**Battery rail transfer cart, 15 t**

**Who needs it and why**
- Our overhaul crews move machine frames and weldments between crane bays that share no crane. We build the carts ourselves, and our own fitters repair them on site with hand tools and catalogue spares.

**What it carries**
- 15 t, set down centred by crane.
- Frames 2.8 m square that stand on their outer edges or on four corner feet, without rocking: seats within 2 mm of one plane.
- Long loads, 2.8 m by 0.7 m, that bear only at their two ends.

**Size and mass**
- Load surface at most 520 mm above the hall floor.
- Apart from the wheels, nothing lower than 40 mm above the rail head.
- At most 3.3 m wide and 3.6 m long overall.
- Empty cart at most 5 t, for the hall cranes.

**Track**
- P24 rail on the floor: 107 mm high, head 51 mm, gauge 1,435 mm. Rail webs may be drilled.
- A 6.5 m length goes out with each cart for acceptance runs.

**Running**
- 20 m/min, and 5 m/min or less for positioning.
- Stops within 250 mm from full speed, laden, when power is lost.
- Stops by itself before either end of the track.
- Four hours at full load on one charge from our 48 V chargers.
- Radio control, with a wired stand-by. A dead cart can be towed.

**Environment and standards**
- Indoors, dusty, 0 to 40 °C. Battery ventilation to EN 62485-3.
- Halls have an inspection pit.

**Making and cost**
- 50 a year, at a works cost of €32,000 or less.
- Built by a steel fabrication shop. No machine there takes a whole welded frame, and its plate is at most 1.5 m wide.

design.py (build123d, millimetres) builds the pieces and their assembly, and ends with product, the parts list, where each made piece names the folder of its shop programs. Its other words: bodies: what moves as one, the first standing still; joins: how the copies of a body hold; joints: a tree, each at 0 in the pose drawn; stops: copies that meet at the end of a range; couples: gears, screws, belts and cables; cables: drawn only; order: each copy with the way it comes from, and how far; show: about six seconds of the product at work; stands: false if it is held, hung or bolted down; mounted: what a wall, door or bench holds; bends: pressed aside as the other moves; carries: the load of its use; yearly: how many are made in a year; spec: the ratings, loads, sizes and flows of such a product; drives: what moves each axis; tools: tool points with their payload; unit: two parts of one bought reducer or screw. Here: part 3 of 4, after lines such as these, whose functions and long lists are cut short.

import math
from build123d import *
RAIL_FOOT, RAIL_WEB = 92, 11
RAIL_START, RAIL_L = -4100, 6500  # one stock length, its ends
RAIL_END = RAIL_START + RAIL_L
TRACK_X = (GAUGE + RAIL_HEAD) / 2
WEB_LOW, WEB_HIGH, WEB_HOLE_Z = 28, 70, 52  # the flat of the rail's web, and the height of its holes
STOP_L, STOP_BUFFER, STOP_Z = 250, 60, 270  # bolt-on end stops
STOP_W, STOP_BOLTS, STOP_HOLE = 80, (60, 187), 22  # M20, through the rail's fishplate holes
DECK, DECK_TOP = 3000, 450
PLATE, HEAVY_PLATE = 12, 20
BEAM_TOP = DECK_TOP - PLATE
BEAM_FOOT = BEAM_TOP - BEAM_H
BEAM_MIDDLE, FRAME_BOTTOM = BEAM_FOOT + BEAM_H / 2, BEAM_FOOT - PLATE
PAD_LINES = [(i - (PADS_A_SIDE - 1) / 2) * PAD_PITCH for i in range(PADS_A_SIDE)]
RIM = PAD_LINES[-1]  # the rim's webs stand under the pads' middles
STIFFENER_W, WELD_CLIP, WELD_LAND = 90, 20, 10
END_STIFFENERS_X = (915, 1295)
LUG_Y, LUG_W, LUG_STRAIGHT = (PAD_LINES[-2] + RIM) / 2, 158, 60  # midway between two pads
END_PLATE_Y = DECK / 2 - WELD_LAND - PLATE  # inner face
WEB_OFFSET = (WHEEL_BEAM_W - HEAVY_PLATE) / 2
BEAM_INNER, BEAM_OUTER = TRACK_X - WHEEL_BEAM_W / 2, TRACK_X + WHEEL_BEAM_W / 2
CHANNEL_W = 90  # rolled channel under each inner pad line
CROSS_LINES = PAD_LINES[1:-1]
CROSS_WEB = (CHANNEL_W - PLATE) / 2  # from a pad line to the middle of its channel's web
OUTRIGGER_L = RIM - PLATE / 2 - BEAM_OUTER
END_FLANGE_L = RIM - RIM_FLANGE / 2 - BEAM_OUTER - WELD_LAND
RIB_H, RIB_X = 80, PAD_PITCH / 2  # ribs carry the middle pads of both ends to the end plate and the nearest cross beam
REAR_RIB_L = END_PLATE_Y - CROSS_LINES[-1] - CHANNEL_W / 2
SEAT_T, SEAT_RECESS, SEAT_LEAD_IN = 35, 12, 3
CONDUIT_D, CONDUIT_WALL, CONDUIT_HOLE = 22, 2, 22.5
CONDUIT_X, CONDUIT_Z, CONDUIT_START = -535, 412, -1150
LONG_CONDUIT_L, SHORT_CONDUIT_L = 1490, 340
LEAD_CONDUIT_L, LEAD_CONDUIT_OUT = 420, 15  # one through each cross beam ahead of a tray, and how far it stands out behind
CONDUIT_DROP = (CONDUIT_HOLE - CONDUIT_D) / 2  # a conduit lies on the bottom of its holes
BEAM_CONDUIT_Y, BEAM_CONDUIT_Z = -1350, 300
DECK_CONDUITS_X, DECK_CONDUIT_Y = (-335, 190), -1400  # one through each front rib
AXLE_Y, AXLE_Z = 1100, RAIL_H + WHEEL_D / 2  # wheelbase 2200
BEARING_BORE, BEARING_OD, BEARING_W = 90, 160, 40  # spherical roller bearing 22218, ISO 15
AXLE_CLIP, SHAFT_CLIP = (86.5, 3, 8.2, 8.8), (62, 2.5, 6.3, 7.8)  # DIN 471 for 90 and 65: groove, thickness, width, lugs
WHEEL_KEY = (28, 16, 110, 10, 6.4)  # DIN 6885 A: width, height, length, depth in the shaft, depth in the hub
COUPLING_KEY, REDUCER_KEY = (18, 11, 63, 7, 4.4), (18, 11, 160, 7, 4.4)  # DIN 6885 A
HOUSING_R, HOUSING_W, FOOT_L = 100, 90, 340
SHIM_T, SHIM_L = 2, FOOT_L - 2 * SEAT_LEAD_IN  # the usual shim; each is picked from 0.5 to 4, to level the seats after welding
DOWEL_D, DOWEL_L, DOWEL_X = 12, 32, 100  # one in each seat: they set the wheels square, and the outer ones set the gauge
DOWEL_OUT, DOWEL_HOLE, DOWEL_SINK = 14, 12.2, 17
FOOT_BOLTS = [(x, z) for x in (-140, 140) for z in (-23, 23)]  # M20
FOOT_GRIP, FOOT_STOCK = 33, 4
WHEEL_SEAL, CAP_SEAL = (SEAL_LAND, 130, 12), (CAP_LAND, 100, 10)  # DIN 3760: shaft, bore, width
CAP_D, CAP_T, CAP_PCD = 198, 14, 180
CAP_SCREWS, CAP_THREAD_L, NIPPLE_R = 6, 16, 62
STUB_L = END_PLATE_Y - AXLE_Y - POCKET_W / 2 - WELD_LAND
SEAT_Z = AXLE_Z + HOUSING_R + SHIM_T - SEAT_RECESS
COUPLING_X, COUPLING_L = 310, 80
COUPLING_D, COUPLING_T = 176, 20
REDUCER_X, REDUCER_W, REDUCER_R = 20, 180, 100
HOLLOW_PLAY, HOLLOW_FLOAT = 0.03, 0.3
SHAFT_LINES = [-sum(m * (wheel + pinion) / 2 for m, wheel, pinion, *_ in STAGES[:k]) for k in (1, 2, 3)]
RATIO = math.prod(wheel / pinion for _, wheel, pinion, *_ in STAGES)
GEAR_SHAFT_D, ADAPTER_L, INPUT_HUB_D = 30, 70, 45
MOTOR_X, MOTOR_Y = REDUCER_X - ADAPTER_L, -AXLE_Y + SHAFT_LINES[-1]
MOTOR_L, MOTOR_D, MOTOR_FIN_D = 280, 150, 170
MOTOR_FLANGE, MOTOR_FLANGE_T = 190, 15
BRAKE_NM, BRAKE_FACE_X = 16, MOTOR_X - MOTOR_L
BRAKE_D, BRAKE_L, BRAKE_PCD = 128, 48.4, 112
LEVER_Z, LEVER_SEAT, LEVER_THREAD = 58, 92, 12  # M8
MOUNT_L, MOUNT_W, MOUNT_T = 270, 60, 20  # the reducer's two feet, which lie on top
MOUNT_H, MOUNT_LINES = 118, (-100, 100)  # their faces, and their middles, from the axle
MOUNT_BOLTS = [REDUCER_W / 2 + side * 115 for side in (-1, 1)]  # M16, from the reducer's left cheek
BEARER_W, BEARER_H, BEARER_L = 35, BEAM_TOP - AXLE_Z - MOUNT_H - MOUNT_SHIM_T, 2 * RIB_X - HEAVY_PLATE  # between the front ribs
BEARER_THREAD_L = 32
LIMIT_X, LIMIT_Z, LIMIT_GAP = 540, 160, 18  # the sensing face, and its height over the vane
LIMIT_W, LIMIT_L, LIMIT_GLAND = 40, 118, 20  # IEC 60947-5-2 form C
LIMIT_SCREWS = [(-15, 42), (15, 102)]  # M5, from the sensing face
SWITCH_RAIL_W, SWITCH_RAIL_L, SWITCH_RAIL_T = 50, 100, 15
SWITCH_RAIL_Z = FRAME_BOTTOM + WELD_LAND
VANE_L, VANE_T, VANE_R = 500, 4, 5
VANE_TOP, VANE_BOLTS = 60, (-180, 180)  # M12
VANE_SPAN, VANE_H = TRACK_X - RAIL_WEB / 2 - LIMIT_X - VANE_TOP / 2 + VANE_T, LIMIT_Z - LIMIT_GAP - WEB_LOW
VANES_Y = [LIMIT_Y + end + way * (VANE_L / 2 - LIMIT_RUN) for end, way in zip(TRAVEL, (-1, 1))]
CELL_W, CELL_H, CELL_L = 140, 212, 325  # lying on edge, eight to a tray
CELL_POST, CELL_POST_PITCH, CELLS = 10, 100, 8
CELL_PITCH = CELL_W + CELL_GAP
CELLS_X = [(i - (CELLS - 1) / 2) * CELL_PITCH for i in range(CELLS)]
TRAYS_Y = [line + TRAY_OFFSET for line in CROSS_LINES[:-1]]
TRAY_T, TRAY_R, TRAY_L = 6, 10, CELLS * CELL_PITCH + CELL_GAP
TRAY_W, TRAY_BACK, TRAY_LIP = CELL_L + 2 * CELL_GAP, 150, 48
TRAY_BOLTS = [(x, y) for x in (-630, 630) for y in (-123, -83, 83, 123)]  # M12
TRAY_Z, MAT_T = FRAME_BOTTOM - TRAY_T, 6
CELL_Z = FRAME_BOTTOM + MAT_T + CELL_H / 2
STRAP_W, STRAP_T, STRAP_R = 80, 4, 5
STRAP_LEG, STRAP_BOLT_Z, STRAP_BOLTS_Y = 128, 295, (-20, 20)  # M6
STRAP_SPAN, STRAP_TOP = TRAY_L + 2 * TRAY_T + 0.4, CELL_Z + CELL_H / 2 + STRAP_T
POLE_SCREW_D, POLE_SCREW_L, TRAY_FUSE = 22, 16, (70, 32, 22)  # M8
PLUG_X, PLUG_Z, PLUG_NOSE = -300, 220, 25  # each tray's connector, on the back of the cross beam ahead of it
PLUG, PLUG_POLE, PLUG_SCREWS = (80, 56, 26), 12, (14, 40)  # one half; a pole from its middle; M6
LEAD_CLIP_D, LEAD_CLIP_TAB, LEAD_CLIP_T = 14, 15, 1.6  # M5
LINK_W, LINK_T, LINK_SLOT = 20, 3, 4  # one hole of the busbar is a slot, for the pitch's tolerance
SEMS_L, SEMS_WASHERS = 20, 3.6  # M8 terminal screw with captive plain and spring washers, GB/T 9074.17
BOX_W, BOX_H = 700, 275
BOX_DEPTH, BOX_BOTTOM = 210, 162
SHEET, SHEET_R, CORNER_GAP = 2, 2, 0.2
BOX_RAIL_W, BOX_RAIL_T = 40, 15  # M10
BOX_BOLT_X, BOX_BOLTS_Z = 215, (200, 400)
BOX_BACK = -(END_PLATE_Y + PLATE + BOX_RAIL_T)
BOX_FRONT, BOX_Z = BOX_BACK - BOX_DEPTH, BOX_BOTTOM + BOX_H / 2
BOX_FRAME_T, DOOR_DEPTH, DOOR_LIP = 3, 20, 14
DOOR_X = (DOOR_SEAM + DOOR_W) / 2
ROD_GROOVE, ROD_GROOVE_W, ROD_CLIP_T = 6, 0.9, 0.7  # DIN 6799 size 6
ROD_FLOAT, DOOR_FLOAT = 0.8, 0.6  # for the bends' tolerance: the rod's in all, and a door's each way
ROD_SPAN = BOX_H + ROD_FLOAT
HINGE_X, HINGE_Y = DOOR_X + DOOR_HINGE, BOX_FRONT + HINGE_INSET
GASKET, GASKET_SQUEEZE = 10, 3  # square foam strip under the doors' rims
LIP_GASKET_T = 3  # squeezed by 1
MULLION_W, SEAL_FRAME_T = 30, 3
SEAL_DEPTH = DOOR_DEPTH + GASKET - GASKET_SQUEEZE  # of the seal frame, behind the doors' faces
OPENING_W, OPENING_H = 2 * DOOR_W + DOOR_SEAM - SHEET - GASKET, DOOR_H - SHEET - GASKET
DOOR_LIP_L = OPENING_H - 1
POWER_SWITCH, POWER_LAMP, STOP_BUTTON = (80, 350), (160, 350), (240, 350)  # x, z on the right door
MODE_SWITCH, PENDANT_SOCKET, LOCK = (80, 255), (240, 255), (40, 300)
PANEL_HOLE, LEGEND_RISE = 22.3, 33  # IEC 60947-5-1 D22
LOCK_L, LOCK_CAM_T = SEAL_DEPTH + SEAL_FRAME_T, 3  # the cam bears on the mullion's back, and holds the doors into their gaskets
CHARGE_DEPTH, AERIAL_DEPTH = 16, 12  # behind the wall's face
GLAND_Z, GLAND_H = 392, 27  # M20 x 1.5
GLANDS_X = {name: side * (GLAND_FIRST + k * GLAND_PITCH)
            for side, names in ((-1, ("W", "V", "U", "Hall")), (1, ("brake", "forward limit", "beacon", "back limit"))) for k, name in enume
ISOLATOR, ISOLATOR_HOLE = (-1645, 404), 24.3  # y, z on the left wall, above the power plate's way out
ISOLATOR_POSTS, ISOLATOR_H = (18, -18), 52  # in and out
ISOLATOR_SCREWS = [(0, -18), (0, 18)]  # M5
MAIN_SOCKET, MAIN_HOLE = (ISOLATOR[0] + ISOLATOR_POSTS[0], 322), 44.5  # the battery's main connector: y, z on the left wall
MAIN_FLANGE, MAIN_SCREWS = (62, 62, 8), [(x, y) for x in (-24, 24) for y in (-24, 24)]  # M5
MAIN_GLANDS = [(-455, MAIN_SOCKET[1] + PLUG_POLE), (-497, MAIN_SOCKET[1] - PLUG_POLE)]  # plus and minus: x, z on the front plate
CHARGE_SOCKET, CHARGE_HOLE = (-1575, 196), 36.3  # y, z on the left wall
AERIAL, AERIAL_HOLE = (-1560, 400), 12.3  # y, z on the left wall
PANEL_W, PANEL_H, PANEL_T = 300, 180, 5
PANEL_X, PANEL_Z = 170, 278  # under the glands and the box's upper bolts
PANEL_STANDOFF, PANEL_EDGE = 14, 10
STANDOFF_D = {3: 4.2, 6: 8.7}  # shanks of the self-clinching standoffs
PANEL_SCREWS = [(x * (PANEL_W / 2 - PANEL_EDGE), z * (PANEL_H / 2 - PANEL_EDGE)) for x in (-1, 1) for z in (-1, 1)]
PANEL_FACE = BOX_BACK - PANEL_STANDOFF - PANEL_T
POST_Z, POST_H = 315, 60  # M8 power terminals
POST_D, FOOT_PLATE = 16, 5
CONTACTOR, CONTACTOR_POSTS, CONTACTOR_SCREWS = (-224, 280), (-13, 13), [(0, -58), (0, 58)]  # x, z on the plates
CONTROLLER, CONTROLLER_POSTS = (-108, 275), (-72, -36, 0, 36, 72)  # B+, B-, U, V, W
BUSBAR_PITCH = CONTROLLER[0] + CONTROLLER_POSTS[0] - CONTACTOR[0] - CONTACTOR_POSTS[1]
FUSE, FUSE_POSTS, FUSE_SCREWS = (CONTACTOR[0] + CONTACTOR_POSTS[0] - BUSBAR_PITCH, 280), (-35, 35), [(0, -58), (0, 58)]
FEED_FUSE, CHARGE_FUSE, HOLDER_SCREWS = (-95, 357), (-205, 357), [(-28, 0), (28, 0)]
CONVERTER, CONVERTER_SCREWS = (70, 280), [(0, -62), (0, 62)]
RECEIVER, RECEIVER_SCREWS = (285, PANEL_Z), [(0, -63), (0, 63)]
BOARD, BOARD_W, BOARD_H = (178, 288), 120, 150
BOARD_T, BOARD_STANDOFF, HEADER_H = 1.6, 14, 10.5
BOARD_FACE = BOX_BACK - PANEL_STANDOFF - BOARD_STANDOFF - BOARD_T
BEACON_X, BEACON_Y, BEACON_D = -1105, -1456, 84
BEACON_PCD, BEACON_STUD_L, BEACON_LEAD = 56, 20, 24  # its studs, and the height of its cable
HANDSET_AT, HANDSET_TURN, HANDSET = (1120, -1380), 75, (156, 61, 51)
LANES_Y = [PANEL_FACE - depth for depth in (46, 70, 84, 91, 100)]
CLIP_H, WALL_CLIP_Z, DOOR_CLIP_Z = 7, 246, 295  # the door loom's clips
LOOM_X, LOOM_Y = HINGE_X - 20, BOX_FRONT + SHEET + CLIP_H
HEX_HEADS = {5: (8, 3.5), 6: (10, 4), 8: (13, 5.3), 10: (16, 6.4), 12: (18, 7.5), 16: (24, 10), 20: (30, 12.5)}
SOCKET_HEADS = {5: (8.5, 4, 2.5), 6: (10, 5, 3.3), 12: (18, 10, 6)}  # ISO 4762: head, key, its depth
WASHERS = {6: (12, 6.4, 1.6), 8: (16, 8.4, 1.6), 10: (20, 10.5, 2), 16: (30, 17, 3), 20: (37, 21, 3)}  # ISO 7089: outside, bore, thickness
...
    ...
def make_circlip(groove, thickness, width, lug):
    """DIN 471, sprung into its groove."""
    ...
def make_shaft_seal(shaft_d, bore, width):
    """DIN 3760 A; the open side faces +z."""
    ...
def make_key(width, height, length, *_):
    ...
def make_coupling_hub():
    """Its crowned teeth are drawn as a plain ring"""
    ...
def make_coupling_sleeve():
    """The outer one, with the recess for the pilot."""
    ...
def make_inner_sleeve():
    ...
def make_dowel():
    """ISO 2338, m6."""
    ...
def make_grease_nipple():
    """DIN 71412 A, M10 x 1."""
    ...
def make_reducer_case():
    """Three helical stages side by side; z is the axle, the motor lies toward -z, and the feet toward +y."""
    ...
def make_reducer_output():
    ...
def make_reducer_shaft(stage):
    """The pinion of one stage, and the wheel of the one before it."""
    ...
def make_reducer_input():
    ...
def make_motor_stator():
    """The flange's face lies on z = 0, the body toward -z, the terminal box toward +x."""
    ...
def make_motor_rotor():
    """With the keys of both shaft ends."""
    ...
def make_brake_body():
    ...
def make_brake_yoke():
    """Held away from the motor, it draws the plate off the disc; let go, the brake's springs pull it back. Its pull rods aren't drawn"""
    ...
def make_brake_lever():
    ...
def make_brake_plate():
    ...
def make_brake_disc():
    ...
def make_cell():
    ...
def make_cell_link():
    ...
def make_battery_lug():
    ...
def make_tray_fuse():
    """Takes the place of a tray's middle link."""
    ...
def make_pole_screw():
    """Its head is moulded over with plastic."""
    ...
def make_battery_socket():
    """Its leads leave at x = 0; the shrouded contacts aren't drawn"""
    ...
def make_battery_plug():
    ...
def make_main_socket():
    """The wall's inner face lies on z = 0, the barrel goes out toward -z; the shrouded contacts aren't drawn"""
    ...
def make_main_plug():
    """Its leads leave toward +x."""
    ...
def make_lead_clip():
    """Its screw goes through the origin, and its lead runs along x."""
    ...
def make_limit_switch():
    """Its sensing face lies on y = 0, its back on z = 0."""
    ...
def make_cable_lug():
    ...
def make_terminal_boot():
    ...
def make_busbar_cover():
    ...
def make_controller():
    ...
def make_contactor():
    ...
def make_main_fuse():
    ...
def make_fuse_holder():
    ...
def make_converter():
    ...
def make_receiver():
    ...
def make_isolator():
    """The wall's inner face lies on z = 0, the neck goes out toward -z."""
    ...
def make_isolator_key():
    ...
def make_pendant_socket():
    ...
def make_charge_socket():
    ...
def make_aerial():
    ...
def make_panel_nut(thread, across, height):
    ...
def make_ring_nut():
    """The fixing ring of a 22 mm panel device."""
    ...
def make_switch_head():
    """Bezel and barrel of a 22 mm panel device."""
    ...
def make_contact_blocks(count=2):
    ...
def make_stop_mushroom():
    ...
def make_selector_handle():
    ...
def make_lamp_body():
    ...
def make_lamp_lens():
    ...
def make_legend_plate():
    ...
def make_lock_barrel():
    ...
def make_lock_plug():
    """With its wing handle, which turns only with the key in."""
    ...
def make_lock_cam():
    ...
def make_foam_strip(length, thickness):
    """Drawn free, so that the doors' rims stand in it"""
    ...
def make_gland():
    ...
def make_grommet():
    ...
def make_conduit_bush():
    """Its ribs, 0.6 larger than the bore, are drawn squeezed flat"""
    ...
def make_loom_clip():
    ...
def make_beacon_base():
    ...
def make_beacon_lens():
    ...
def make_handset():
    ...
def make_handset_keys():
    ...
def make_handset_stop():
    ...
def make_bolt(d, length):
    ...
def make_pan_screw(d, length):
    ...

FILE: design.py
def make_socket_screw(d, length):
    head, key, depth = SOCKET_HEADS[d]
    with BuildPart() as screw:
        Cylinder(head / 2, d, align=UP)
        with BuildSketch(Plane.XY.offset(d)):
            RegularPolygon(key / 2, 6, major_radius=False)
        extrude(amount=-depth, mode=Mode.SUBTRACT)
        Cylinder(d / 2, length, align=DOWN)
    return screw.part


def make_terminal_screw():
    """With its captive washers, the spring washer pressed flat."""
    outside, _, thickness = WASHERS[8]
    with BuildPart() as screw:
        Cylinder(outside / 2, thickness, align=UP)
        Cylinder(14 / 2, SEMS_WASHERS, align=UP)
        with Locations((0, 0, SEMS_WASHERS)):
            add(make_bolt(8, SEMS_L))
    return screw.part


def make_lock_nut(d):
    """ISO 7040, with its nylon collar."""
    across = HEX_HEADS[d][0]
    with BuildPart() as nut:
        with BuildSketch():
            RegularPolygon(across / 2, 6, major_radius=False)
        extrude(amount=0.9 * d)
        Cylinder(0.45 * across, 1.2 * d, align=UP)
        Hole(d / 2)
    return nut.part


def make_e_clip():
    with BuildPart() as clip:
        with BuildSketch():
            Circle(6)
            Circle(ROD_GROOVE / 2, mode=Mode.SUBTRACT)
            Rectangle(7, 5.2, align=(Align.MIN, Align.CENTER), mode=Mode.SUBTRACT)
        extrude(amount=ROD_CLIP_T)
    return clip.part


# ---------------------------------------------------------------- where each copy stands

X, Y, Z = Vector(1, 0, 0), Vector(0, 1, 0), Vector(0, 0, 1)


def at(origin, z=Z, x=X):
    """A place: where the piece's origin lies, and which ways its z and x point."""
    return Location(Plane(origin=origin, x_dir=x, z_dir=z))


def each(frames, *inner):
    """The same places within each of several frames."""
    return [frame * place for frame in frames for place in inner]


def holes(points, z, way=Z):
    return [at((x, y, z), way) for x, y in points]


def on_front(x, z, y=BOX_FRONT):
    """Facing the operator."""
    return at((x, y, z), -Y)


def on_wall(y, z, depth=0):
    """Facing out of the box's left wall."""
    return at((depth - BOX_W / 2, y, z), -X, -Y)


def keyed(frames, spec, *which):
    return each(frames, *[at((seat / 2 - key[3], 0, z), X, Z) for z, seat, key in (spec[3][k] for k in which)])


CORNERS = [(sx, sy) for sy in SIDES for sx in SIDES]  # driven left and right, then the idlers
BEAM_BACKS = [line + CHANNEL_W / 2 for line in CROSS_LINES[:-1]]  # ahead of each tray
long_conduit = at((CONDUIT_X, CONDUIT_START, CONDUIT_Z - CONDUIT_DROP), Y)
lead_conduits = [at((CELLS_X[0], y + LEAD_CONDUIT_OUT - LEAD_CONDUIT_L, CONDUIT_Z - CONDUIT_DROP), Y) for y in BEAM_BACKS]
short_conduits = [at((-TRACK_X - SHORT_CONDUIT_L / 2, BEAM_CONDUIT_Y, BEAM_CONDUIT_Z - CONDUIT_DROP), X, Y),
                  *[at((x, DECK_CONDUIT_Y, BEAM_TOP - CONDUIT_D / 2), X, Y) for x in DECK_CONDUITS_X]]
axles = [at((sx * TRACK_X, sy * AXLE_Y, AXLE_Z), sx * X, Z) for sx, sy in CORNERS]
housings = [at((sx * (TRACK_X + out * WEB_OFFSET), sy * AXLE_Y, AXLE_Z), sx * out * X, sx * out * Y) for sx, sy in CORNERS for out in (1, -1)]
THROUGH = (1, 3)  # the housings that the driven axle leaves
caps = each(housings, Pos(0, 0, HOUSING_W / 2))
seats = [housing * at((0, SEAT_Z - AXLE_Z, 0), Y, (-1) ** k * X) for k, housing in enumerate(housings)]  # a wheel's two dowels stand in one line
centre_shaft = at((0, -AXLE_Y, AXLE_Z), X, Z)
inner_sleeves = [at((s * COUPLING_X, -AXLE_Y, AXLE_Z), -s * X, Z) for s in SIDES]
sleeves = [at((s * COUPLING_X, -AXLE_Y, AXLE_Z), s * X, Z) for s in SIDES]
reducer = at((REDUCER_X, -AXLE_Y, AXLE_Z), X, Y)
motor = at((MOTOR_X, MOTOR_Y, AXLE_Z), X, Y)
brake = at((BRAKE_FACE_X, MOTOR_Y, AXLE_Z), -X, -Y)
mounts = [at((REDUCER_X + z, x - AXLE_Y, AXLE_Z + MOUNT_H), Z, math.copysign(1, x) * X) for x in MOUNT_LINES for z in MOUNT_BOLTS]
stops = [at((s * TRACK_X, y, 0), way * Y, -way * X) for y, way in ((RAIL_START, 1), (RAIL_END, -1)) for s in SIDES]
stop_bolts = each(stops, *[at((STOP_W / 2, WEB_HOLE_Z, z), X, Z) for z in STOP_BOLTS])
vanes = [at((s * (TRACK_X - (RAIL_WEB + VANE_SPAN) / 2), y, WEB_LOW), Z, -s * X) for s, y in zip(SIDES, VANES_Y)]
vane_bolts = each(vanes, *[at((VANE_T - VANE_SPAN / 2, y, WEB_HOLE_Z - WEB_LOW), X, Y) for y in VANE_BOLTS])
limit_switches = [at((s * LIMIT_X, SWITCH_RAIL_T - END_PLATE_Y, LIMIT_Z), Y, -X) for s in SIDES]  # forward and back
POSTS_Y = [y - CELL_L / 2 - CELL_POST for y in TRAYS_Y]
TOP_POST, LOW_POST = CELL_Z + CELL_POST_PITCH / 2, CELL_Z - CELL_POST_PITCH / 2
LIPS_Y = [y - TRAY_W / 2 - TRAY_T for y in TRAYS_Y]
tray_sockets = [at((PLUG_X, y, PLUG_Z), Y) for y in BEAM_BACKS]
lead_clips = [on_front(x, TRAY_Z + z, y) for y in LIPS_Y for x, z in LIP_HOLES]
strap_screws = [at((s * (STRAP_SPAN / 2 + STRAP_T), y + dy, STRAP_BOLT_Z), s * X, Y) for y in TRAYS_Y for s in SIDES for dy in STRAP_BOLTS_Y]
beacon = at((BEACON_X, BEACON_Y, BEAM_FOOT))
handset = Location((*HANDSET_AT, DECK_TOP), (0, 0, HANDSET_TURN))
box = on_front(0, BOX_Z, BOX_BACK)
panels = [on_front(s * PANEL_X, PANEL_Z, PANEL_FACE + PANEL_T) for s in SIDES]
isolator = at((SHEET - BOX_W / 2, *ISOLATOR), X, Y)
main_socket = at((SHEET - BOX_W / 2, *MAIN_SOCKET), X, Y)
lock = on_front(*LOCK)
rods = [at((s * HINGE_X, HINGE_Y, BOX_Z - ROD_FLOAT / 2)) for s in SIDES]  # each hangs by its upper clip
POST_Y = PANEL_FACE - POST_H
LIVE_X = CONTACTOR[0] + CONTACTOR_POSTS[0]

box_lugs = [at((FUSE[0], POST_Y, FUSE[1] + FUSE_POSTS[0]), -Y, -X), at((CONTROLLER[0] + CONTROLLER_POSTS[1], POST_Y, POST_Z), -Y, -X),
            *[at((CONTROLLER[0] + x, POST_Y, POST_Z), -Y, (GLAND_Z - POST_Z, 0, CONTROLLER[0] + x - GLANDS_X[name]))  # each points at its gland
              for x, name in zip(CONTROLLER_POSTS[2:], "UVW")]]
isolator_lugs = [isolator * at((x, 0, ISOLATOR_H), Z, -X) for x in ISOLATOR_POSTS]
busbars = [on_front(CONTACTOR[0] + x + s * BUSBAR_PITCH / 2, POST_Z, POST_Y) for s, x in zip(SIDES, CONTACTOR_POSTS)]  # from the fuse, and to the controller
BEHIND = at((0, 0, -SHEET), -Z)  # a nut behind a sheet

places = {
    "Rail": [at((s * TRACK_X, y, 0), s * Y, -s * X) for s, y in zip(SIDES, (RAIL_END, RAIL_START))],
    "End stop": stops,
    "Stop buffer": each(stops, Pos(0, STOP_Z, STOP_L)),
    "Stop bolt": stop_bolts,
    "Stop nut": each(stop_bolts, at((0, 0, -STOP_W), -Z)),
    "Limit vane": vanes,
    "Vane bolt": vane_bolts,
    "Vane nut": each(vane_bolts, at((0, 0, -VANE_T - RAIL_WEB), -Z)),
    "Deck plate": [at((s * DECK / 4, 0, BEAM_TOP), Z, -s * Y) for s in SIDES],
    "Pad": [at((x, y, DECK_TOP)) for x in PAD_LINES for y in PAD_LINES if RIM in (abs(x), abs(y))],
    "Side web": [at((s * RIM - PLATE / 2, 0, BEAM_MIDDLE), X, Y) for s in SIDES],
    "Side flange": [at((s * RIM, 0, FRAME_BOTTOM), Z, s * Y) for s in SIDES],
    "Beacon web": [at((-BEAM_OUTER - OUTRIGGER_L / 2, PLATE / 2 - RIM, BEAM_MIDDLE), -Y)],
    "End web": [at((sx * (BEAM_OUTER + OUTRIGGER_L / 2), sy * RIM + PLATE / 2, BEAM_MIDDLE), -Y) for sx, sy in CORNERS[1:]],
    "Beacon flange": [at((-BEAM_OUTER - WELD_LAND - END_FLANGE_L / 2, -RIM, FRAME_BOTTOM))],
    "End flange": [at((sx * (BEAM_OUTER + WELD_LAND + END_FLANGE_L / 2), sy * RIM, FRAME_BOTTOM)) for sx, sy in CORNERS[1:]],
    "Stiffener": [*[at((s * (RIM + PLATE / 2), y + s * PLATE / 2, BEAM_MIDDLE), -s * Y, s * X) for s in SIDES for y in (-RIM, *[line + CROSS_WEB for line in CROSS_LINES], RIM)],
                  *[at((sx * x - sy * PLATE / 2, sy * (RIM + PLATE / 2), BEAM_MIDDLE), sy * X, sy * Y) for sx, sy in CORNERS for x in END_STIFFENERS_X]],
    "Lifting lug": [at((sx * (RIM + PLATE / 2), sy * LUG_Y + sx * HEAVY_PLATE / 2, BEAM_TOP), -sx * Y, sx * X) for sx, sy in CORNERS],
    "Wheel beam web": [at((s * (TRACK_X + out * WEB_OFFSET) - HEAVY_PLATE / 2, 0, BEAM_FOOT), X, Y) for s in SIDES for out in (1, -1)],
    "Wheel beam flange": [at((-TRACK_X, 0, BEAM_FOOT), -Z, -X), at((TRACK_X, 0, FRAME_BOTTOM))],
    "Wheel beam stub": [at((sx * TRACK_X, sy * (END_PLATE_Y - STUB_L / 2), FRAME_BOTTOM)) for sx, sy in CORNERS],
    "Diaphragm": [at((s * TRACK_X, line + CHANNEL_W / 2, BEAM_MIDDLE), -Y) for s in SIDES for line in CROSS_LINES],
    "Bearing seat": seats,
    "Seat dowel": each(seats, Pos(DOWEL_X, 0, SEAT_RECESS - DOWEL_OUT)),
    "Cross beam": [at((0, line + CHANNEL_W / 2, BEAM_MIDDLE), X, Z) for line in CROSS_LINES],
    "Outrigger": [at((s * (BEAM_OUTER + OUTRIGGER_L / 2), line + CHANNEL_W / 2, BEAM_MIDDLE), X, Z) for s in SIDES for line in CROSS_LINES],
    "Front rib": [at((s * RIB_X - HEAVY_PLATE / 2, -END_PLATE_Y, BEAM_TOP), X, Y) for s in SIDES],
    "Rear rib": [at((x - HEAVY_PLATE / 2, END_PLATE_Y - REAR_RIB_L, BEAM_TOP), X, Y) for x in (-RIB_X, 0, RIB_X)],
    "Reducer bearer": [at((0, y - AXLE_Y, BEAM_TOP - BEARER_H)) for y in MOUNT_LINES],
    "Front plate": [at((0, -END_PLATE_Y, FRAME_BOTTOM), -Y)],
    "Rear plate": [at((0, END_PLATE_Y, FRAME_BOTTOM), Y, -X)],
    "Buffer plate": [at((sx * TRACK_X, sy * (END_PLATE_Y + PLATE), FRAME_BOTTOM), sy * Y, -sy * X) for sx, sy in CORNERS],
    "Box rail": [at((s * BOX_BOLT_X, -END_PLATE_Y - PLATE, FRAME_BOTTOM), -Y) for s in SIDES],
    "Gland plate": [on_front(0, GLAND_Z, -END_PLATE_Y - PLATE)],
    "Switch rail": [at((s * LIMIT_X, -END_PLATE_Y, SWITCH_RAIL_Z), Y, -X) for s in SIDES],
    "Limit switch": limit_switches,
    "Limit screw": each(limit_switches, *holes(LIMIT_SCREWS, LIMIT_W)),
    "Long conduit": [long_conduit],
    "Lead conduit": lead_conduits,
    "Short conduit": short_conduits,
    "Conduit bush": [bush for conduits, length in (([long_conduit], LONG_CONDUIT_L), (lead_conduits, LEAD_CONDUIT_L), (short_conduits, SHORT_CONDUIT_L))
                     for bush in each(conduits, at((0, 0, 0), -Z), at((0, 0, length)))],
    "Grommet": [at((BEACON_X, -RIM, BEAM_FOOT + BEACON_LEAD), Y)],
    "Wheel": axles,
    "Drive axle": axles[:2],
    "Idler axle": axles[2:],
    "Wheel key": keyed(axles, IDLER_AXLE, 0),
    "Bearing housing": housings,
    "Housing shim": each(seats, Pos(0, 0, SEAT_RECESS - SHIM_T)),
    "Bearing outer ring": housings,
    "Bearing inner ring": housings,
    "Axle circlip": each(housings, Pos(0, 0, BEARING_W / 2)),
    "Wheel seal": each(housings, at((0, 0, SEAL_FLOOR + WHEEL_SEAL[2]), -Z)),  # the lip points outward: dirt stays out, and spent grease escapes
    "Blind cap": [cap for k, cap in enumerate(caps) if k not in THROUGH],
    "Through cap": [caps[k] for k in THROUGH],
    "Cap seal": each([caps[k] for k in THROUGH], at((0, 0, CAP_T), -Z)),
    "Cap screw": each(caps, *holes(CAP_HOLES, CAP_T)),
    "Grease nipple": each(caps, Pos(0, -NIPPLE_R, CAP_T)),
    "Housing washer": each(housings, *[at((x, HOUSING_R - FOOT_GRIP, z), -Y) for x, z in FOOT_BOLTS]),
    "Housing bolt": each(housings, *[at((x, HOUSING_R - FOOT_GRIP - WASHERS[20][2], z), -Y) for x, z in FOOT_BOLTS]),
    "Centre shaft": [centre_shaft],
    "Coupling hub": sleeves + inner_sleeves,
    "Coupling sleeve": sleeves,
    "Inner sleeve": inner_sleeves,
    "Coupling key": keyed(axles[:2], DRIVE_AXLE, 1) + keyed([centre_shaft], CENTRE_SHAFT, 0, 1),
    "Coupling bolt": each(sleeves, *holes(COUPLING_HOLES, COUPLING_T)),
    "Reducer key": keyed([centre_shaft], CENTRE_SHAFT, 2),
    "Shaft circlip": [centre_shaft * Pos(0, 0, HOLLOW_END + HOLLOW_FLOAT)],
    "Reducer case": [reducer],
    "Reducer output": [reducer],
    "Reducer slow shaft": [reducer * Pos(SHAFT_LINES[0], 0, 0)],
    "Reducer fast shaft": [reducer * Pos(SHAFT_LINES[1], 0, 0)],
    "Reducer input": [reducer * Pos(SHAFT_LINES[2], 0, 0)],
    "Motor stator": [motor],
    "Motor rotor": [motor],
    "Motor bolt": each([motor], *holes(MOTOR_HOLES, -MOTOR_FLANGE_T, -Z)),
    "Brake body": [brake],
    "Brake plate": [brake],
    "Brake disc": [brake],
    "Brake yoke": [brake],
    "Brake lever": [brake * at((LEVER_SEAT, 0, LEVER_Z), X, Y)],
    "Brake screw": each([brake], *holes(BRAKE_HOLES, BRAKE_L)),
    "Reducer shim": mounts,
    "Reducer washer": each(mounts, at((0, 0, -MOUNT_T), -Z)),
    "Reducer bolt": each(mounts, at((0, 0, -MOUNT_T - WASHERS[16][2]), -Z)),
    "Battery tray": [at((0, y, TRAY_Z)) for y in TRAYS_Y],
    "Battery mat": [at((0, y, FRAME_BOTTOM)) for y in TRAYS_Y],
    "Cell": [at((x, y + CELL_L / 2, CELL_Z), -Y, (-1) ** i * Z) for y in TRAYS_Y for i, x in enumerate(CELLS_X)],  # each tray's plus is on the left
    "Battery strap": [at((0, y, STRAP_TOP), -Z) for y in TRAYS_Y],
    "Strap washer": strap_screws,
    "Strap bolt": each(strap_screws, Pos(0, 0, WASHERS[6][2])),
    "Cell link": [on_front(x + CELL_PITCH / 2, TOP_POST if i % 2 else LOW_POST, y) for y in POSTS_Y for i, x in enumerate(CELLS_X[:-1]) if i != CELLS // 2 - 1],
    "Tray fuse": [on_front(0, TOP_POST, y) for y in POSTS_Y],
    "Battery lug": [at((s * CELLS_X[-1], y, TOP_POST), -Y, -s * X) for y in POSTS_Y for s in SIDES],
    "Lead clip": lead_clips,
    "Clip screw": each(lead_clips, Pos(0, 0, LEAD_CLIP_T)),
    "Battery socket": tray_sockets,
    "Socket screw": each(tray_sockets, *holes([(x, 0) for x in PLUG_SCREWS], PLUG[2])),
    "Battery plug": tray_sockets,
    "Cell bolt": [on_front(x, z, y - LINK_T) for y in POSTS_Y for x in CELLS_X for z in (LOW_POST, TOP_POST)],
    "Tray bolt": [at((x, y + dy, TRAY_Z), -Z) for y in TRAYS_Y for x, dy in TRAY_BOLTS],
    "Control box": [box],
    "Box frame": [box * Pos(0, 0, BOX_DEPTH - BOX_FRAME_T)],
    "Seal frame": [box * Pos(0, 0, BOX_DEPTH - SEAL_DEPTH - SEAL_FRAME_T)],
    "Door gasket": [on_front(0, BOX_Z + up * (OPENING_H + GASKET) / 2, BOX_FRONT + SEAL_DEPTH) for up in SIDES],
    "Side gasket": [at((s * (OPENING_W + GASKET) / 2, BOX_FRONT + SEAL_DEPTH, BOX_Z), -Y, Z) for s in SIDES],
    "Lip gasket": [at((GASKET / 2, BOX_FRONT + DOOR_DEPTH + SHEET_R, BOX_Z), -Y, Z)],
    "Box washer": [on_front(s * BOX_BOLT_X, z, BOX_BACK - SHEET) for s in SIDES for z in BOX_BOLTS_Z],
    "Box bolt": [on_front(s * BOX_BOLT_X, z, BOX_BACK - SHEET - WASHERS[10][2]) for s in SIDES for z in BOX_BOLTS_Z],
    "Gland gasket": [at((0, BOX_BACK, GLAND_Z), Y)],
    "Gland": [*[on_front(x, GLAND_Z, -END_PLATE_Y - 2 * PLATE) for x in GLANDS_X.values()], *[on_front(x, z, -END_PLATE_Y - PLATE) for x, z in MAIN_GLANDS]],
    "Plate standoff": each(panels, *holes(PANEL_SCREWS, -PANEL_STANDOFF)),
    "Plate screw": each(panels, *holes(PANEL_SCREWS, PANEL_T)),
    "Power plate": panels[:1],
    "Control plate": panels[1:],
    "Main fuse": [on_front(*FUSE, PANEL_FACE)],
    "Contactor": [on_front(*CONTACTOR, PANEL_FACE)],
    "Motor controller": [on_front(*CONTROLLER, PANEL_FACE)],
    "Feed fuse": [on_front(*FEED_FUSE, PANEL_FACE)],
    "Charge fuse": [on_front(*CHARGE_FUSE, PANEL_FACE)],
    "Converter": [on_front(*CONVERTER, PANEL_FACE)],
    "Radio receiver": [on_front(*RECEIVER, PANEL_FACE)],
    "Unit screw": each(panels[:1], *holes(POWER_PANEL_TAPS, PANEL_T + FOOT_PLATE)) + each(panels[1:], *holes(CONTROL_PANEL_TAPS, PANEL_T + FOOT_PLATE)),
    "Board standoff": each(panels[1:], *holes(CONTROL_PANEL_STANDOFFS, 0)),
    "Relay board": [on_front(*BOARD, BOARD_FACE + BOARD_T)],
    "Board screw": each(panels[1:], *holes(CONTROL_PANEL_STANDOFFS, BOARD_STANDOFF + BOARD_T)),
    "Busbar": busbars,
    "Cable lug": box_lugs + isolator_lugs,
    "Terminal bolt": each(box_lugs + isolator_lugs, Pos(0, 0, LINK_T)) + each(busbars, *holes([(s * BUSBAR_PITCH / 2, 0) for s in SIDES], LINK_T)),
    "Terminal boot": box_lugs + isolator_lugs,
    "Busbar cover": busbars,
    "Main socket": [main_socket],
    "Main socket screw": each([main_socket], *holes(MAIN_SCREWS, -SHEET, -Z)),
    "Main plug": [main_socket],
    "Isolator": [isolator],
    "Isolator screw": each([isolator], *holes(ISOLATOR_SCREWS, -SHEET, -Z)),
    "Isolator key": [isolator],
    "Charge socket": [on_wall(*CHARGE_SOCKET)],
    "Charge socket nut": [on_wall(*CHARGE_SOCKET) * BEHIND],
    "Aerial": [on_wall(*AERIAL)],
    "Aerial nut": [on_wall(*AERIAL) * BEHIND],
    "Left door": [at((-DOOR_X, BOX_FRONT, BOX_Z), Y, -X)],
    "Right door": [at((DOOR_X, BOX_FRONT, BOX_Z), Y, -X)],
    "Hinge block": [at((s * HINGE_X, HINGE_Y, BOX_Z + up * (BOX_H / 2 - SHEET)), -up * Z) for s in SIDES for up in SIDES],
    "Hinge rod": rods,
    "Hinge clip": each(rods, *[at((0, 0, up * ROD_SPAN / 2), up * Z) for up in SIDES]),
    "Loom clip": [on_wall(LANES_Y[4], WALL_CLIP_Z, BOX_W - SHEET), at((LOOM_X, BOX_FRONT + SHEET, DOOR_CLIP_Z), Y, -X)],
    "Power switch head": [on_front(*POWER_SWITCH)],
    "Power switch handle": [on_front(*POWER_SWITCH)],
    "Power switch contacts": [on_front(*POWER_SWITCH)],
    "Power switch nut": [on_front(*POWER_SWITCH) * BEHIND],
    "Mode switch head": [on_front(*MODE_SWITCH)],
    "Mode switch handle": [on_front(*MODE_SWITCH)],
    "Mode switch contacts": [on_front(*MODE_SWITCH)],
    "Mode switch nut": [on_front(*MODE_SWITCH) * BEHIND],
    "Stop button body": [on_front(*STOP_BUTTON)],
    "Stop button head": [on_front(*STOP_BUTTON)],
    "Stop button contacts": [on_front(*STOP_BUTTON)],
    "Stop button nut": [on_front(*STOP_BUTTON) * BEHIND],
    "Power lamp body": [on_front(*POWER_LAMP)],
    "Power lamp lens": [on_front(*POWER_LAMP)],
    "Power lamp nut": [on_front(*POWER_LAMP) * BEHIND],
    "Pendant socket": [on_front(*PENDANT_SOCKET)],
    "Pendant socket nut": [on_front(*PENDANT_SOCKET) * BEHIND],
    "Legend plate": [on_front(x, z + LEGEND_RISE) for x, z in (POWER_SWITCH, POWER_LAMP, STOP_BUTTON, MODE_SWITCH)],
    "Lock barrel": [lock],
    "Lock plug": [lock],
    "Lock nut": [lock * BEHIND],
    "Lock cam": [lock],
    "Lock screw": [lock * at((0, 0, -LOCK_L - LOCK_CAM_T), -Z)],
    "Beacon base": [beacon],
    "Beacon lens": [beacon],
    "Beacon nut": each([beacon], *holes(BEACON_HOLES, -PLATE, -Z)),
    "Handset": [handset],
    "Handset keys": [handset],
    "Handset stop": [handset * at((HANDSET[0] / 2, 0, HANDSET[2] / 2), X, Y)],
}


def placed(name, piece):
    return [place * piece for place in places[name]]


if __name__ == "__main__":
    assembly = Compound(children=[
        *placed("Rail", make_rail()),  # Rail
        *placed("End stop", make_end_stop()),  # End stop
        *placed("Stop buffer", make_stop_buffer()),  # Stop buffer
        *placed("Stop bolt", make_bolt(20, 110)),  # Stop bolt
        *placed("Stop nut", make_lock_nut(20)),  # Stop nut
        *placed("Limit vane", make_limit_vane()),  # Limit vane
        *placed("Vane bolt", make_bolt(12, 35)),  # Vane bolt
        *placed("Vane nut", make_lock_nut(12)),  # Vane nut
        *placed("Deck plate", make_deck_plate()),  # Deck plate
        *placed("Pad", make_pad()),  # Pad
        *placed("Side web", make_side_web()),  # Side web
        *placed("Side flange", make_side_flange()),  # Side flange
        *placed("Beacon web", make_beacon_web()),  # Beacon web
        *placed("End web", make_end_web()),  # End web
        *placed("Beacon flange", make_beacon_flange()),  # Beacon flange
        *placed("End flange", make_end_flange()),  # End flange
        *placed("Stiffener", make_stiffener()),  # Stiffener
        *placed("Lifting lug", make_lifting_lug()),  # Lifting lug
        *placed("Wheel beam web", make_wheel_beam_web()),  # Wheel beam web
        *placed("Wheel beam flange", make_wheel_beam_flange()),  # Wheel beam flange
        *placed("Wheel beam stub", make_wheel_beam_stub()),  # Wheel beam stub
        *placed("Diaphragm", make_diaphragm()),  # Diaphragm
        *placed("Bearing seat", make_bearing_seat()),  # Bearing seat
        *placed("Seat dowel", make_dowel()),  # Seat dowel
        *placed("Cross beam", make_cross_beam()),  # Cross beam
        *placed("Outrigger", make_outrigger()),  # Outrigger
        *placed("Front rib", make_front_rib()),  # Front rib
        *placed("Rear rib", make_rear_rib()),  # Rear rib
        *placed("Reducer bearer", make_reducer_bearer()),  # Reducer bearer
        *placed("Front plate", make_front_plate()),  # Front plate
        *placed("Rear plate", make_rear_plate()),  # Rear plate
        *placed("Buffer plate", make_buffer_plate()),  # Buffer plate
        *placed("Box rail", make_box_rail()),  # Box rail
        *placed("Gland plate", make_gland_plate()),  # Gland plate
        *placed("Switch rail", make_switch_rail()),  # Switch rail
        *placed("Limit switch", make_limit_switch()),  # Limit switch
        *placed("Limit screw", make_socket_screw(5, 50)),  # Limit screw
        *placed("Long conduit", make_long_conduit()),  # Long conduit
        *placed("Lead conduit", make_lead_conduit()),  # Lead conduit
        *placed("Short conduit", make_short_conduit()),  # Short conduit
        *placed("Conduit bush", make_conduit_bush()),  # Conduit bush
        *placed("Grommet", make_grommet()),  # Grommet
        *placed("Beacon base", make_beacon_base()),  # Beacon base
        *placed("Beacon lens", make_beacon_lens()),  # Beacon lens
        *placed("Beacon nut", make_lock_nut(5)),  # Beacon nut
        *placed("Wheel", make_wheel()),  # Wheel
        *placed("Drive axle", make_drive_axle()),  # Drive axle
        *placed("Idler axle", make_idler_axle()),  # Idler axle
        *placed("Wheel key", make_key(*WHEEL_KEY)),  # Wheel key
        *placed("Bearing housing", make_bearing_housing()),  # Bearing housing
        *placed("Housing shim", make_housing_shim()),  # Housing shim
        *placed("Bearing outer ring", make_bearing_outer_ring()),  # Bearing outer ring
        *placed("Bearing inner ring", make_bearing_inner_ring()),  # Bearing inner ring
        *placed("Axle circlip", make_circlip(*AXLE_CLIP)),  # Axle circlip
        *placed("Wheel seal", make_shaft_seal(*WHEEL_SEAL)),  # Wheel seal
        *placed("Blind cap", make_blind_cap()),  # Blind cap
        *placed("Through cap", make_through_cap()),  # Through cap
        *placed("Cap seal", make_shaft_seal(*CAP_SEAL)),  # Cap seal
        *placed("Cap screw", make_bolt(8, 25)),  # Cap screw
        *placed("Grease nipple", make_grease_nipple()),  # Grease nipple
        *placed("Housing washer", tube(*WASHERS[20])),  # Housing washer
        *placed("Housing bolt", make_bolt(20, 60)),  # Housing bolt
        *placed("Centre shaft", make_centre_shaft()),  # Centre shaft
        *placed("Coupling hub", make_coupling_hub()),  # Coupling hub
        *placed("Coupling sleeve", make_coupling_sleeve()),  # Coupling sleeve
        *placed("Inner sleeve", make_inner_sleeve()),  # Inner sleeve
        *placed("Coupling key", make_key(*COUPLING_KEY)),  # Coupling key
        *placed("Coupling bolt", make_socket_screw(12, 35)),  # Coupling bolt
        *placed("Reducer key", make_key(*REDUCER_KEY)),  # Reducer key
        *placed("Shaft circlip", make_circlip(*SHAFT_CLIP)),  # Shaft circlip
        *placed("Reducer case", make_reducer_case()),  # Reducer case
        *placed("Reducer output", make_reducer_output()),  # Reducer output
        *placed("Reducer slow shaft", make_reducer_shaft(0)),  # Reducer slow shaft
        *placed("Reducer fast shaft", make_reducer_shaft(1)),  # Reducer fast shaft
        *placed("Reducer input", make_reducer_input()),  # Reducer input
        *placed("Motor stator", make_motor_stator()),  # Motor stator
        *placed("Motor rotor", make_motor_rotor()),  # Motor rotor
        *placed("Motor bolt", make_bolt(12, 30)),  # Motor bolt
        *placed("Brake body", make_brake_body()),  # Brake body
        *placed("Brake plate", make_brake_plate()),  # Brake plate
        *placed("Brake disc", make_brake_disc()),  # Brake disc
        *placed("Brake yoke", make_brake_yoke()),  # Brake yoke
        *placed("Brake lever", make_brake_lever()),  # Brake lever
        *placed("Brake screw", make_socket_screw(6, 60)),  # Brake screw
        *placed("Reducer shim", make_reducer_shim()),  # Reducer shim
        *placed("Reducer washer", tube(*WASHERS[16])),  # Reducer washer
        *placed("Reducer bolt", make_bolt(16, 50)),  # Reducer bolt
        *placed("Battery tray", make_battery_tray()),  # Battery tray
        *placed("Battery mat", make_battery_mat()),  # Battery mat
        *placed("Cell", make_cell()),  # Cell
        *placed("Battery strap", make_battery_strap()),  # Battery strap
        *placed("Strap washer", tube(*WASHERS[6])),  # Strap washer
        *placed("Strap bolt", make_bolt(6, 12)),  # Strap bolt
        *placed("Cell link", make_cell_link()),  # Cell link
        *placed("Tray fuse", make_tray_fuse()),  # Tray fuse
        *placed("Battery lug", make_battery_lug()),  # Battery lug
        *placed("Cell bolt", make_pole_screw()),  # Cell bolt
        *placed("Lead clip", make_lead_clip()),  # Lead clip
        *placed("Clip screw", make_pan_screw(5, 8)),  # Clip screw
        *placed("Battery socket", make_battery_socket()),  # Battery socket
        *placed("Socket screw", make_socket_screw(6, 35)),  # Socket screw
        *placed("Battery plug", make_battery_plug()),  # Battery plug
        *placed("Tray bolt", make_bolt(12, 20)),  # Tray bolt
        *placed("Control box", make_control_box()),  # Control box

        *placed("Box frame", make_box_frame()),  # Box frame
        *placed("Seal frame", make_seal_frame()),  # Seal frame
        *placed("Door gasket", make_foam_strip(OPENING_W + 2 * GASKET, GASKET)),  # Door gasket
        *placed("Side gasket", make_foam_strip(OPENING_H, GASKET)),  # Side gasket
        *placed("Lip gasket", make_foam_strip(DOOR_LIP_L, LIP_GASKET_T)),  # Lip gasket
        *placed("Box washer", tube(*WASHERS[10])),  # Box washer
        *placed("Box bolt", make_bolt(10, 20)),  # Box bolt
        *placed("Gland", make_gland()),  # Gland
        *placed("Gland gasket", make_gland_gasket()),  # Gland gasket
        *placed("Plate standoff", tube(STANDOFF_D[6], 6, PANEL_STANDOFF)),  # Plate standoff
        *placed("Plate screw", make_pan_screw(6, 12)),  # Plate screw
        *placed("Power plate", make_power_plate()),  # Power plate
        *placed("Control plate", make_control_plate()),  # Control plate
        *placed("Main fuse", make_main_fuse()),  # Main fuse
        *placed("Contactor", make_contactor()),  # Contactor
        *placed("Motor controller", make_controller()),  # Motor controller
        *placed("Feed fuse", make_fuse_holder()),  # Feed fuse
        *placed("Charge fuse", make_fuse_holder()),  # Charge fuse
        *placed("Converter", make_converter()),  # Converter
        *placed("Radio receiver", make_receiver()),  # Radio receiver
        *placed("Unit screw", make_pan_screw(5, 10)),  # Unit screw
        *placed("Board standoff", tube(STANDOFF_D[3], 3, BOARD_STANDOFF)),  # Board standoff
        *placed("Relay board", make_relay_board()),  # Relay board
        *placed("Board screw", make_pan_screw(3, 8)),  # Board screw
        *placed("Busbar", make_busbar()),  # Busbar
        *placed("Cable lug", make_cable_lug()),  # Cable lug
        *placed("Terminal bolt", make_terminal_screw()),  # Terminal bolt
        *placed("Terminal boot", make_terminal_boot()),  # Terminal boot
        *placed("Busbar cover", make_busbar_cover()),  # Busbar cover
        *placed("Main socket", make_main_socket()),  # Main socket
        *placed("Main socket screw", make_pan_screw(5, 8)),  # Main socket screw
        *placed("Main plug", make_main_plug()),  # Main plug
        *placed("Isolator", make_isolator()),  # Isolator
        *placed("Isolator screw", make_pan_screw(5, 12)),  # Isolator screw
        *placed("Isolator key", make_isolator_key()),  # Isolator key
        *placed("Charge socket", make_charge_socket()),  # Charge socket
        *placed("Charge socket nut", make_panel_nut(36, 41, 5)),  # Charge socket nut
        *placed("Aerial", make_aerial()),  # Aerial
        *placed("Aerial nut", make_panel_nut(12, 17, 4)),  # Aerial nut
        *placed("Left door", make_left_door()),  # Left door
        *placed("Right door", make_right_door()),  # Right door
        *placed("Hinge rod", make_hinge_rod()),  # Hinge rod
        *placed("Hinge block", make_hinge_block()),  # Hinge block
        *placed("Hinge clip", make_e_clip()),  # Hinge clip
        *placed("Loom clip", make_loom_clip()),  # Loom clip
        *placed("Power switch head", make_switch_head()),  # Power switch head
        *placed("Power switch handle", make_selector_handle()),  # Power switch handle
        *placed("Power switch contacts", make_contact_blocks()),  # Power switch contacts
        *placed("Power switch nut", make_ring_nut()),  # Power switch nut
        *placed("Mode switch head", make_switch_head()),  # Mode switch head
        *placed("Mode switch handle", make_selector_handle()),  # Mode switch handle
        *placed("Mode switch contacts", make_contact_blocks(3)),  # Mode switch contacts
        *placed("Mode switch nut", make_ring_nut()),  # Mode switch nut
        *placed("Stop button body", make_switch_head()),  # Stop button body
        *placed("Stop button head", make_stop_mushroom()),  # Stop button head
        *placed("Stop button contacts", make_contact_blocks()),  # Stop button contacts
        *placed("Stop button nut", make_ring_nut()),  # Stop button nut
        *placed("Power lamp body", make_lamp_body()),  # Power lamp body
        *placed("Power lamp lens", make_lamp_lens()),  # Power lamp lens
        *placed("Power lamp nut", make_ring_nut()),  # Power lamp nut
        *placed("Pendant socket", make_pendant_socket()),  # Pendant socket
        *placed("Pendant socket nut", make_panel_nut(20, 24, 3)),  # Pendant socket nut
        *placed("Legend plate", make_legend_plate()),  # Legend plate
        *placed("Lock barrel", make_lock_barrel()),  # Lock barrel
        *placed("Lock plug", make_lock_plug()),  # Lock plug
        *placed("Lock nut", make_panel_nut(19, 22, 3)),  # Lock nut
        *placed("Lock cam", make_lock_cam()),  # Lock cam
        *placed("Lock screw", make_pan_screw(5, 8)),  # Lock screw
        *placed("Handset", make_handset()),  # Handset
        *placed("Handset keys", make_handset_keys()),  # Handset keys
        *placed("Handset stop", make_handset_stop()),  # Handset stop
    ])


# ---------------------------------------------------------------- the product

def copies(*names):
    return [f"{name}-{k + 1}" for name in names for k in range(len(places[name]))]


def some(name, *indices):
    return [f"{name}-{k + 1}" for k in indices]


def share(name, index, parts):
    """The copies of a piece that belong to one of several like assemblies."""
    count = len(places[name]) // parts
    return some(name, *range(index * count, (index + 1) * count))


def made(name, material, finish, threads=()):
    return {name: {"folder": name.lower().replace(" ", "_"), "material": material, "finish": finish, **({"threads": list(threads)} if threads else {})}}


def bought(name, what, material=None, finish=None, grams=None, threads=(), **more):
    given = {"material": material, "finish": finish, "grams": grams, "threads": list(threads)}
    return {name: {"bought": what, **{key: value for key, value in given.items() if value}, **more}}


def thread(d, start, end, x=0, y=0, male=False, pitch=None):
    """A thread along z."""
    return {"male": male, "d": d, "pitch": pitch or PITCH[d], "from": [x, y, start], "to": [x, y, end]}


def tapped(d, points, start, end):
    return [thread(d, start, end, x, y) for x, y in points]


def posts(points, top=POST_H):
    return tapped(8, points, top, top - 16)


YELLOW, GREY, DARK, BLUE = "#e8a200 paint", "#c4c7c0 paint", "#33363a paint", "#2f6f96 paint"
S235, S355, ALLOY, C45, CAST_STEEL = "mild steel S235", "structural steel S355", "alloy steel 42CrMo4", "steel C45", "cast steel"
DC01, COPPER, EPDM, STAINLESS = "steel DC01", "copper", "rubber EPDM", "stainless steel 303"
REDUCER = f"three-stage helical gearbox, foot-mounted reducer {RATIO:.1f}:1, 1800 N m, hollow shaft 65"
MOTOR = "brushless DC traction motor 48 V 2.2 kW, 1500 rpm, 55 A, with Hall sensors"
BRAKE = f"spring-applied brake {BRAKE_NM} N m, 24 V 30 W, bore 20, 128 x 48.4, with spring-return hand release"
GEAR_COUPLING = "crowned gear coupling, double engagement, bores 60, 2500 N m, 1 degree a mesh"
BEARING = "spherical roller bearing 22218, 90 x 160 x 40, C 330 kN"
END_STOP = "bolt-on rail end stop for P24, with rubber buffer 100 x 60"
ON_OFF, SELECTOR = (f"panel selector switch 22 mm, 2 positions, maintained, {contacts}, 10 A" for contacts in ("2 NO", "1 NO + 2 NC"))
STOP = "emergency stop button 22 mm, 40 mm head, twist release, 2 NC, 10 A"
LAMP = "signal lamp 22 mm, LED, 24 V AC/DC, red"
WING_LOCK = "cam lock 19 x 30, ramped cam 40, with key-locking wing handle"
ISOLATING_SWITCH = "battery isolator switch 48 V 250 A, with key handle"
MAIN_CONNECTOR = "two-pole battery connector 175 A, keyed and finger-safe"
GLAND = "cable gland M20 x 1.5, cable 6 to 13 mm, nylon"
BEACON = "LED warning beacon lamp with buzzer, 24 V 5 W, red, with three steel studs M5"
RADIO_HANDSET = "radio remote handset, 8 keys, two-step for the travel, and a latching stop mushroom, with its own cells and lanyard"
PENDANT, CHARGER, PUCK = "pendant socket 20 mm, 7 pins, 5 A, with a cap that bridges the stop pins", "charging socket 48 V 50 A, finger-safe, with interlock contact and cap", "puck aerial 433 MHz, M12"
RAIL_GRAMS, STOP_GRAMS = 159000, 17500
SEMS, SEMS_THREAD = "sems screw M8 x 20 with captive spring washer and washer, GB/T 9074.17", [thread(8, 0, SEMS_WASHERS - SEMS_L, male=True)]
RING_THREAD, BARREL_THREAD = [thread(22, 0, 5, pitch=1.5)], [thread(22, -0.5, -14, male=True, pitch=1.5)]

pieces = {
    **{name: entry for plain in ("Deck plate", "Side web", "Side flange", "Beacon web", "End web", "Beacon flange", "End flange", "Stiffener", "Wheel beam stub", "Diaphragm",
                                 "Cross beam", "Outrigger", "Rear rib", "Rear plate", "Buffer plate", "Long conduit", "Lead conduit", "Short conduit")
       for name, entry in made(plain, S235, YELLOW).items()},
    **made("Pad", S235, "#8f8b92 steel"),
    **made("Lifting lug", S355, YELLOW),
    **made("Front rib", S355, YELLOW),
    **made("Wheel beam web", S355, YELLOW),
    **made("Wheel beam flange", S235, YELLOW, tapped(12, FLANGE_TAPS, 0, PLATE)),
    **made("Bearing seat", S355, YELLOW, tapped(20, FOOT_BOLTS, SEAT_RECESS, SEAT_T)),
    **made("Box rail", S235, YELLOW, tapped(10, BOX_RAIL_HOLES, BOX_RAIL_T, 0)),
    **made("Front plate", S235, YELLOW, [thread(20, PLATE, 0, x, y, pitch=1.5) for x, y in FRONT_PLATE_TAPS]),
    **made("Gland plate", S235, YELLOW, [thread(20, PLATE, 0, x, y, pitch=1.5) for x, y in GLAND_HOLES]),
    **made("Reducer bearer", S235, YELLOW, tapped(16, BEARER_TAPS, 0, BEARER_THREAD_L)),
    **made("Switch rail", S235, YELLOW, tapped(5, SWITCH_RAIL_HOLES, SWITCH_RAIL_T, 0)),
    **made("Limit vane", S235, DARK),
    **made("Wheel", ALLOY, DARK),
    **made("Drive axle", ALLOY, "oiled steel"),
    **made("Idler axle", ALLOY, "oiled steel"),
    **made("Centre shaft", ALLOY, "oiled steel"),
    **made("Bearing housing", CAST_STEEL, DARK),
    **made("Housing shim", DC01, "oiled steel"),
    **made("Blind cap", C45, DARK),
    **made("Through cap", C45, DARK),
    **made("Reducer shim", DC01, "oiled steel"),
    **made("Battery tray", S355, DARK),
    **made("Battery strap", S235, DARK),
    **made("Battery mat", EPDM, "black rubber"),
    **made("Gland gasket", "foam", "black rubber"),
    **made("Busbar", COPPER, "tinned copper"),
    **made("Control box", DC01, GREY),
    **made("Box frame", DC01, GREY),
    **made("Seal frame", DC01, GREY),
    **made("Left door", DC01, GREY),
    **made("Right door", DC01, GREY),
    **made("Hinge block", S235, GREY),
    **made("Hinge rod", STAINLESS, "stainless steel"),
    **made("Power plate", S235, "zinc steel"),
    **made("Control plate", S235, "zinc steel"),
    **made("Relay board", "FR4", "green"),
    **bought("Rail", "light rail P24, GB/T 11264, 6.5 m", "steel", "#5a4c42 steel", RAIL_GRAMS),
    **bought("End stop", END_STOP, "steel", DARK, STOP_GRAMS),
    **bought("Stop buffer", END_STOP, "rubber", "black rubber", 550),
    **bought("Conduit bush", "ribbed push-in end bush for 22 x 2 tube, 15 bore", "HDPE", "black plastic", 1.2),
    **bought("Grommet", "rubber grommet for a 22.5 mm hole, 15 bore, 12 mm plate", "rubber", "black rubber", 6, flexible=True),
    **bought("Wheel key", "parallel key DIN6885 A 28 x 16 x 110", C45, "bright steel", 365),
    **bought("Coupling key", "parallel key DIN6885 A 18 x 11 x 63", C45, "bright steel", 92),
    **bought("Reducer key", "parallel key DIN6885 A 18 x 11 x 160", C45, "bright steel", 242),
    **bought("Coupling hub", GEAR_COUPLING, ALLOY, "blackened steel", 1850),
    **bought("Coupling sleeve", GEAR_COUPLING, ALLOY, "blackened steel", 5100),
    **bought("Inner sleeve", GEAR_COUPLING, ALLOY, "blackened steel", 4000, tapped(12, COUPLING_HOLES, 0, COUPLING_T)),
    **bought("Bearing outer ring", BEARING, "bearing steel 100Cr6", "bright steel", 1300),
    **bought("Bearing inner ring", BEARING, "bearing steel 100Cr6", "bright steel", 2100),
    **bought("Axle circlip", "shaft circlip DIN 471 90 x 3, groove 86.5 x 3.15", "spring steel", "blackened spring steel", 42, flexible=True),
    **bought("Shaft circlip", "shaft circlip DIN 471 65 x 2.5, groove 62 x 2.65", "spring steel", "blackened spring steel", 19, flexible=True),
    **bought("Wheel seal", "rotary shaft seal 105 x 130 x 12, type A, nbr", "rubber", "black rubber", 118),
    **bought("Cap seal", "rotary shaft seal 80 x 100 x 10, type A, nbr", "rubber", "black rubber", 62),
    **bought("Grease nipple", "cone-head grease nipple M10 x 1", "zinc steel", "zinc steel", 6, [thread(10, -5.5, 0, male=True, pitch=1)]),
    **bought("Reducer case", REDUCER, "cast iron", BLUE, 52000, tapped(12, [(SHAFT_LINES[-1] + x, y) for x, y in MOTOR_HOLES], -ADAPTER_L, 18 - ADAPTER_L)),
    **bought("Reducer output", REDUCER, "case-hardening steel 16MnCr5", "bright steel", 11500),
    **bought("Reducer slow shaft", REDUCER, "case-hardening steel 16MnCr5", "bright steel", 4500),
    **bought("Reducer fast shaft", REDUCER, "case-hardening steel 16MnCr5", "bright steel", 3100),
    **bought("Reducer input", REDUCER, "case-hardening steel 16MnCr5", "bright steel", 900),
    **bought("Motor stator", MOTOR, "steel", BLUE, 22000, tapped(6, BRAKE_TAPS, -MOTOR_L, 14 - MOTOR_L)),
    **bought("Motor rotor", MOTOR, "steel", "bright steel", 8500),
    **bought("Brake body", BRAKE, S235, "zinc steel", 1718),
    **bought("Brake plate", BRAKE, S235, "nitrided grey steel", 626),
    **bought("Brake disc", BRAKE, "steel hub, aluminium disc with linings", "black linings", 255),
    **bought("Brake yoke", BRAKE, S235, "zinc steel", 210, [{**thread(8, 0, 0), "from": [LEVER_SEAT, 0, LEVER_Z], "to": [LEVER_SEAT - LEVER_THREAD - 3, 0, LEVER_Z]}]),
    **bought("Brake lever", "screw-in lever M8 x 100, with ball knob", "zinc steel", "zinc steel", 70, [thread(8, 0, -LEVER_THREAD, male=True)]),
    **bought("Cell", "sealed lead-acid battery cell 2 V 330 Ah, 212 x 140 x 335", "ABS", "#4a4d52 plastic", 23000, posts([(s * CELL_POST_PITCH / 2, 0) for s in SIDES], CELL_L + CELL_POST)),
    **bought("Cell link", "insulated flexible cell connector 25 mm2, 142 centres, M8", "TPE", "black rubber", 65),
    **bought("Battery lug", "insulated battery end terminal 25 mm2, M8", "TPE", "black rubber", 24),
    **bought("Tray fuse", "battery fuse 200 A 80 V, in an insulated bolt-on link, 142 centres, M8", "pa6", "#7a2a1c plastic", 120),
    **bought("Battery socket", "two-pole battery connector 175 A, keyed and finger-safe, fixed half", "pc", "grey plastic", 130),
    **bought("Battery plug", "two-pole battery connector 175 A, keyed and finger-safe, free half", "pc", "grey plastic", 120),
    **bought("Main socket", f"{MAIN_CONNECTOR}, bulkhead half", "pa6", "grey plastic", 150, tapped(5, MAIN_SCREWS, 0, MAIN_FLANGE[2])),
    **bought("Main plug", f"{MAIN_CONNECTOR}, free half with side entry and handle", "pa6", "grey plastic", 220),
    **bought("Lead clip", "P-clip for 10.5 mm cable, M5", "pa6", "black plastic", 1.4),
    **bought("Limit switch", "inductive proximity limit switch 40 x 40 x 118, range 30, three-wire, PNP, NC, 24 V 200 mA", "PBT-GF30", "#e2701c plastic", 220),
    **bought("Door gasket", "self-adhesive EPDM foam strip 10 x 10, 672 long", "foam", "black rubber", 10),
    **bought("Side gasket", "self-adhesive EPDM foam strip 10 x 10, 227 long", "foam", "black rubber", 3.4),
    **bought("Lip gasket", "self-adhesive EPDM foam strip 10 x 3, 226 long", "foam", "black rubber", 1),
    **bought("Cable lug", "tubular cable lug terminal 25 mm2, M8", COPPER, "tinned copper", 16),
    **bought("Cell bolt", "insulated battery pole screw M8 x 16", "stainless steel 304", "black plastic", 16, [thread(8, 0, -POLE_SCREW_L, male=True)]),
    **bought("Terminal bolt", SEMS, "zinc steel", "zinc steel", 17, SEMS_THREAD),
    **bought("Terminal boot", "push-on insulating boot for an M8 lug of 25 mm2", "TPE", "black rubber", 10),
    **bought("Busbar cover", "push-on insulating cover for two M8 terminals, 31 centres", "TPE", "red rubber", 14),
    **bought("Gland", GLAND, "pa6", "black plastic", 13, [thread(20, 0, -9, male=True, pitch=1.5)]),
    **bought("Main fuse", "ANL fuse 125 A 80 V in its holder", "bakelite", "#7a2a1c plastic", 190, posts([(0, z) for z in FUSE_POSTS])),
    **bought("Contactor", "DC main contactor 48 V 125 A, coil 24 V 12 W, with pre-charge resistor", "bakelite", "black plastic", 480,
             posts([(x, POST_Z - CONTACTOR[1]) for x in CONTACTOR_POSTS])),
    **bought("Motor controller", "brushless motor controller 48 V, 80 A, limited to 110 A peak, with creep and full speed, ramps, brake output and low-battery cut-off", "aluminium", "black anodised aluminium", 1700,
             posts([(x, POST_Z - CONTROLLER[1]) for x in CONTROLLER_POSTS])),
    **bought("Feed fuse", "blade fuse 10 A 58 V in its holder", "pa6", "black plastic", 25),
    **bought("Charge fuse", "bolt-in fuse 63 A 58 V in its covered holder", "pa6", "black plastic", 40),
    **bought("Converter", "DC-DC converter 48 V to 24 V 150 W", "aluminium", "aluminium", 420),
    **bought("Radio receiver", "radio remote receiver 24 V 3 W, with a monitored 4 A stop relay and four relay outputs", "ABS", "#e2701c plastic", 400),
    **bought("Isolator", ISOLATING_SWITCH, "pa6", "black plastic", 260, posts([(x, 0) for x in ISOLATOR_POSTS], ISOLATOR_H) + tapped(5, ISOLATOR_SCREWS, 0, 12)),
    **bought("Isolator key", ISOLATING_SWITCH, "pa6", "red plastic", 12),
    **bought("Charge socket", CHARGER, "pa6", "black plastic", 90, [thread(36, 0, -CHARGE_DEPTH, male=True, pitch=1.5)]),
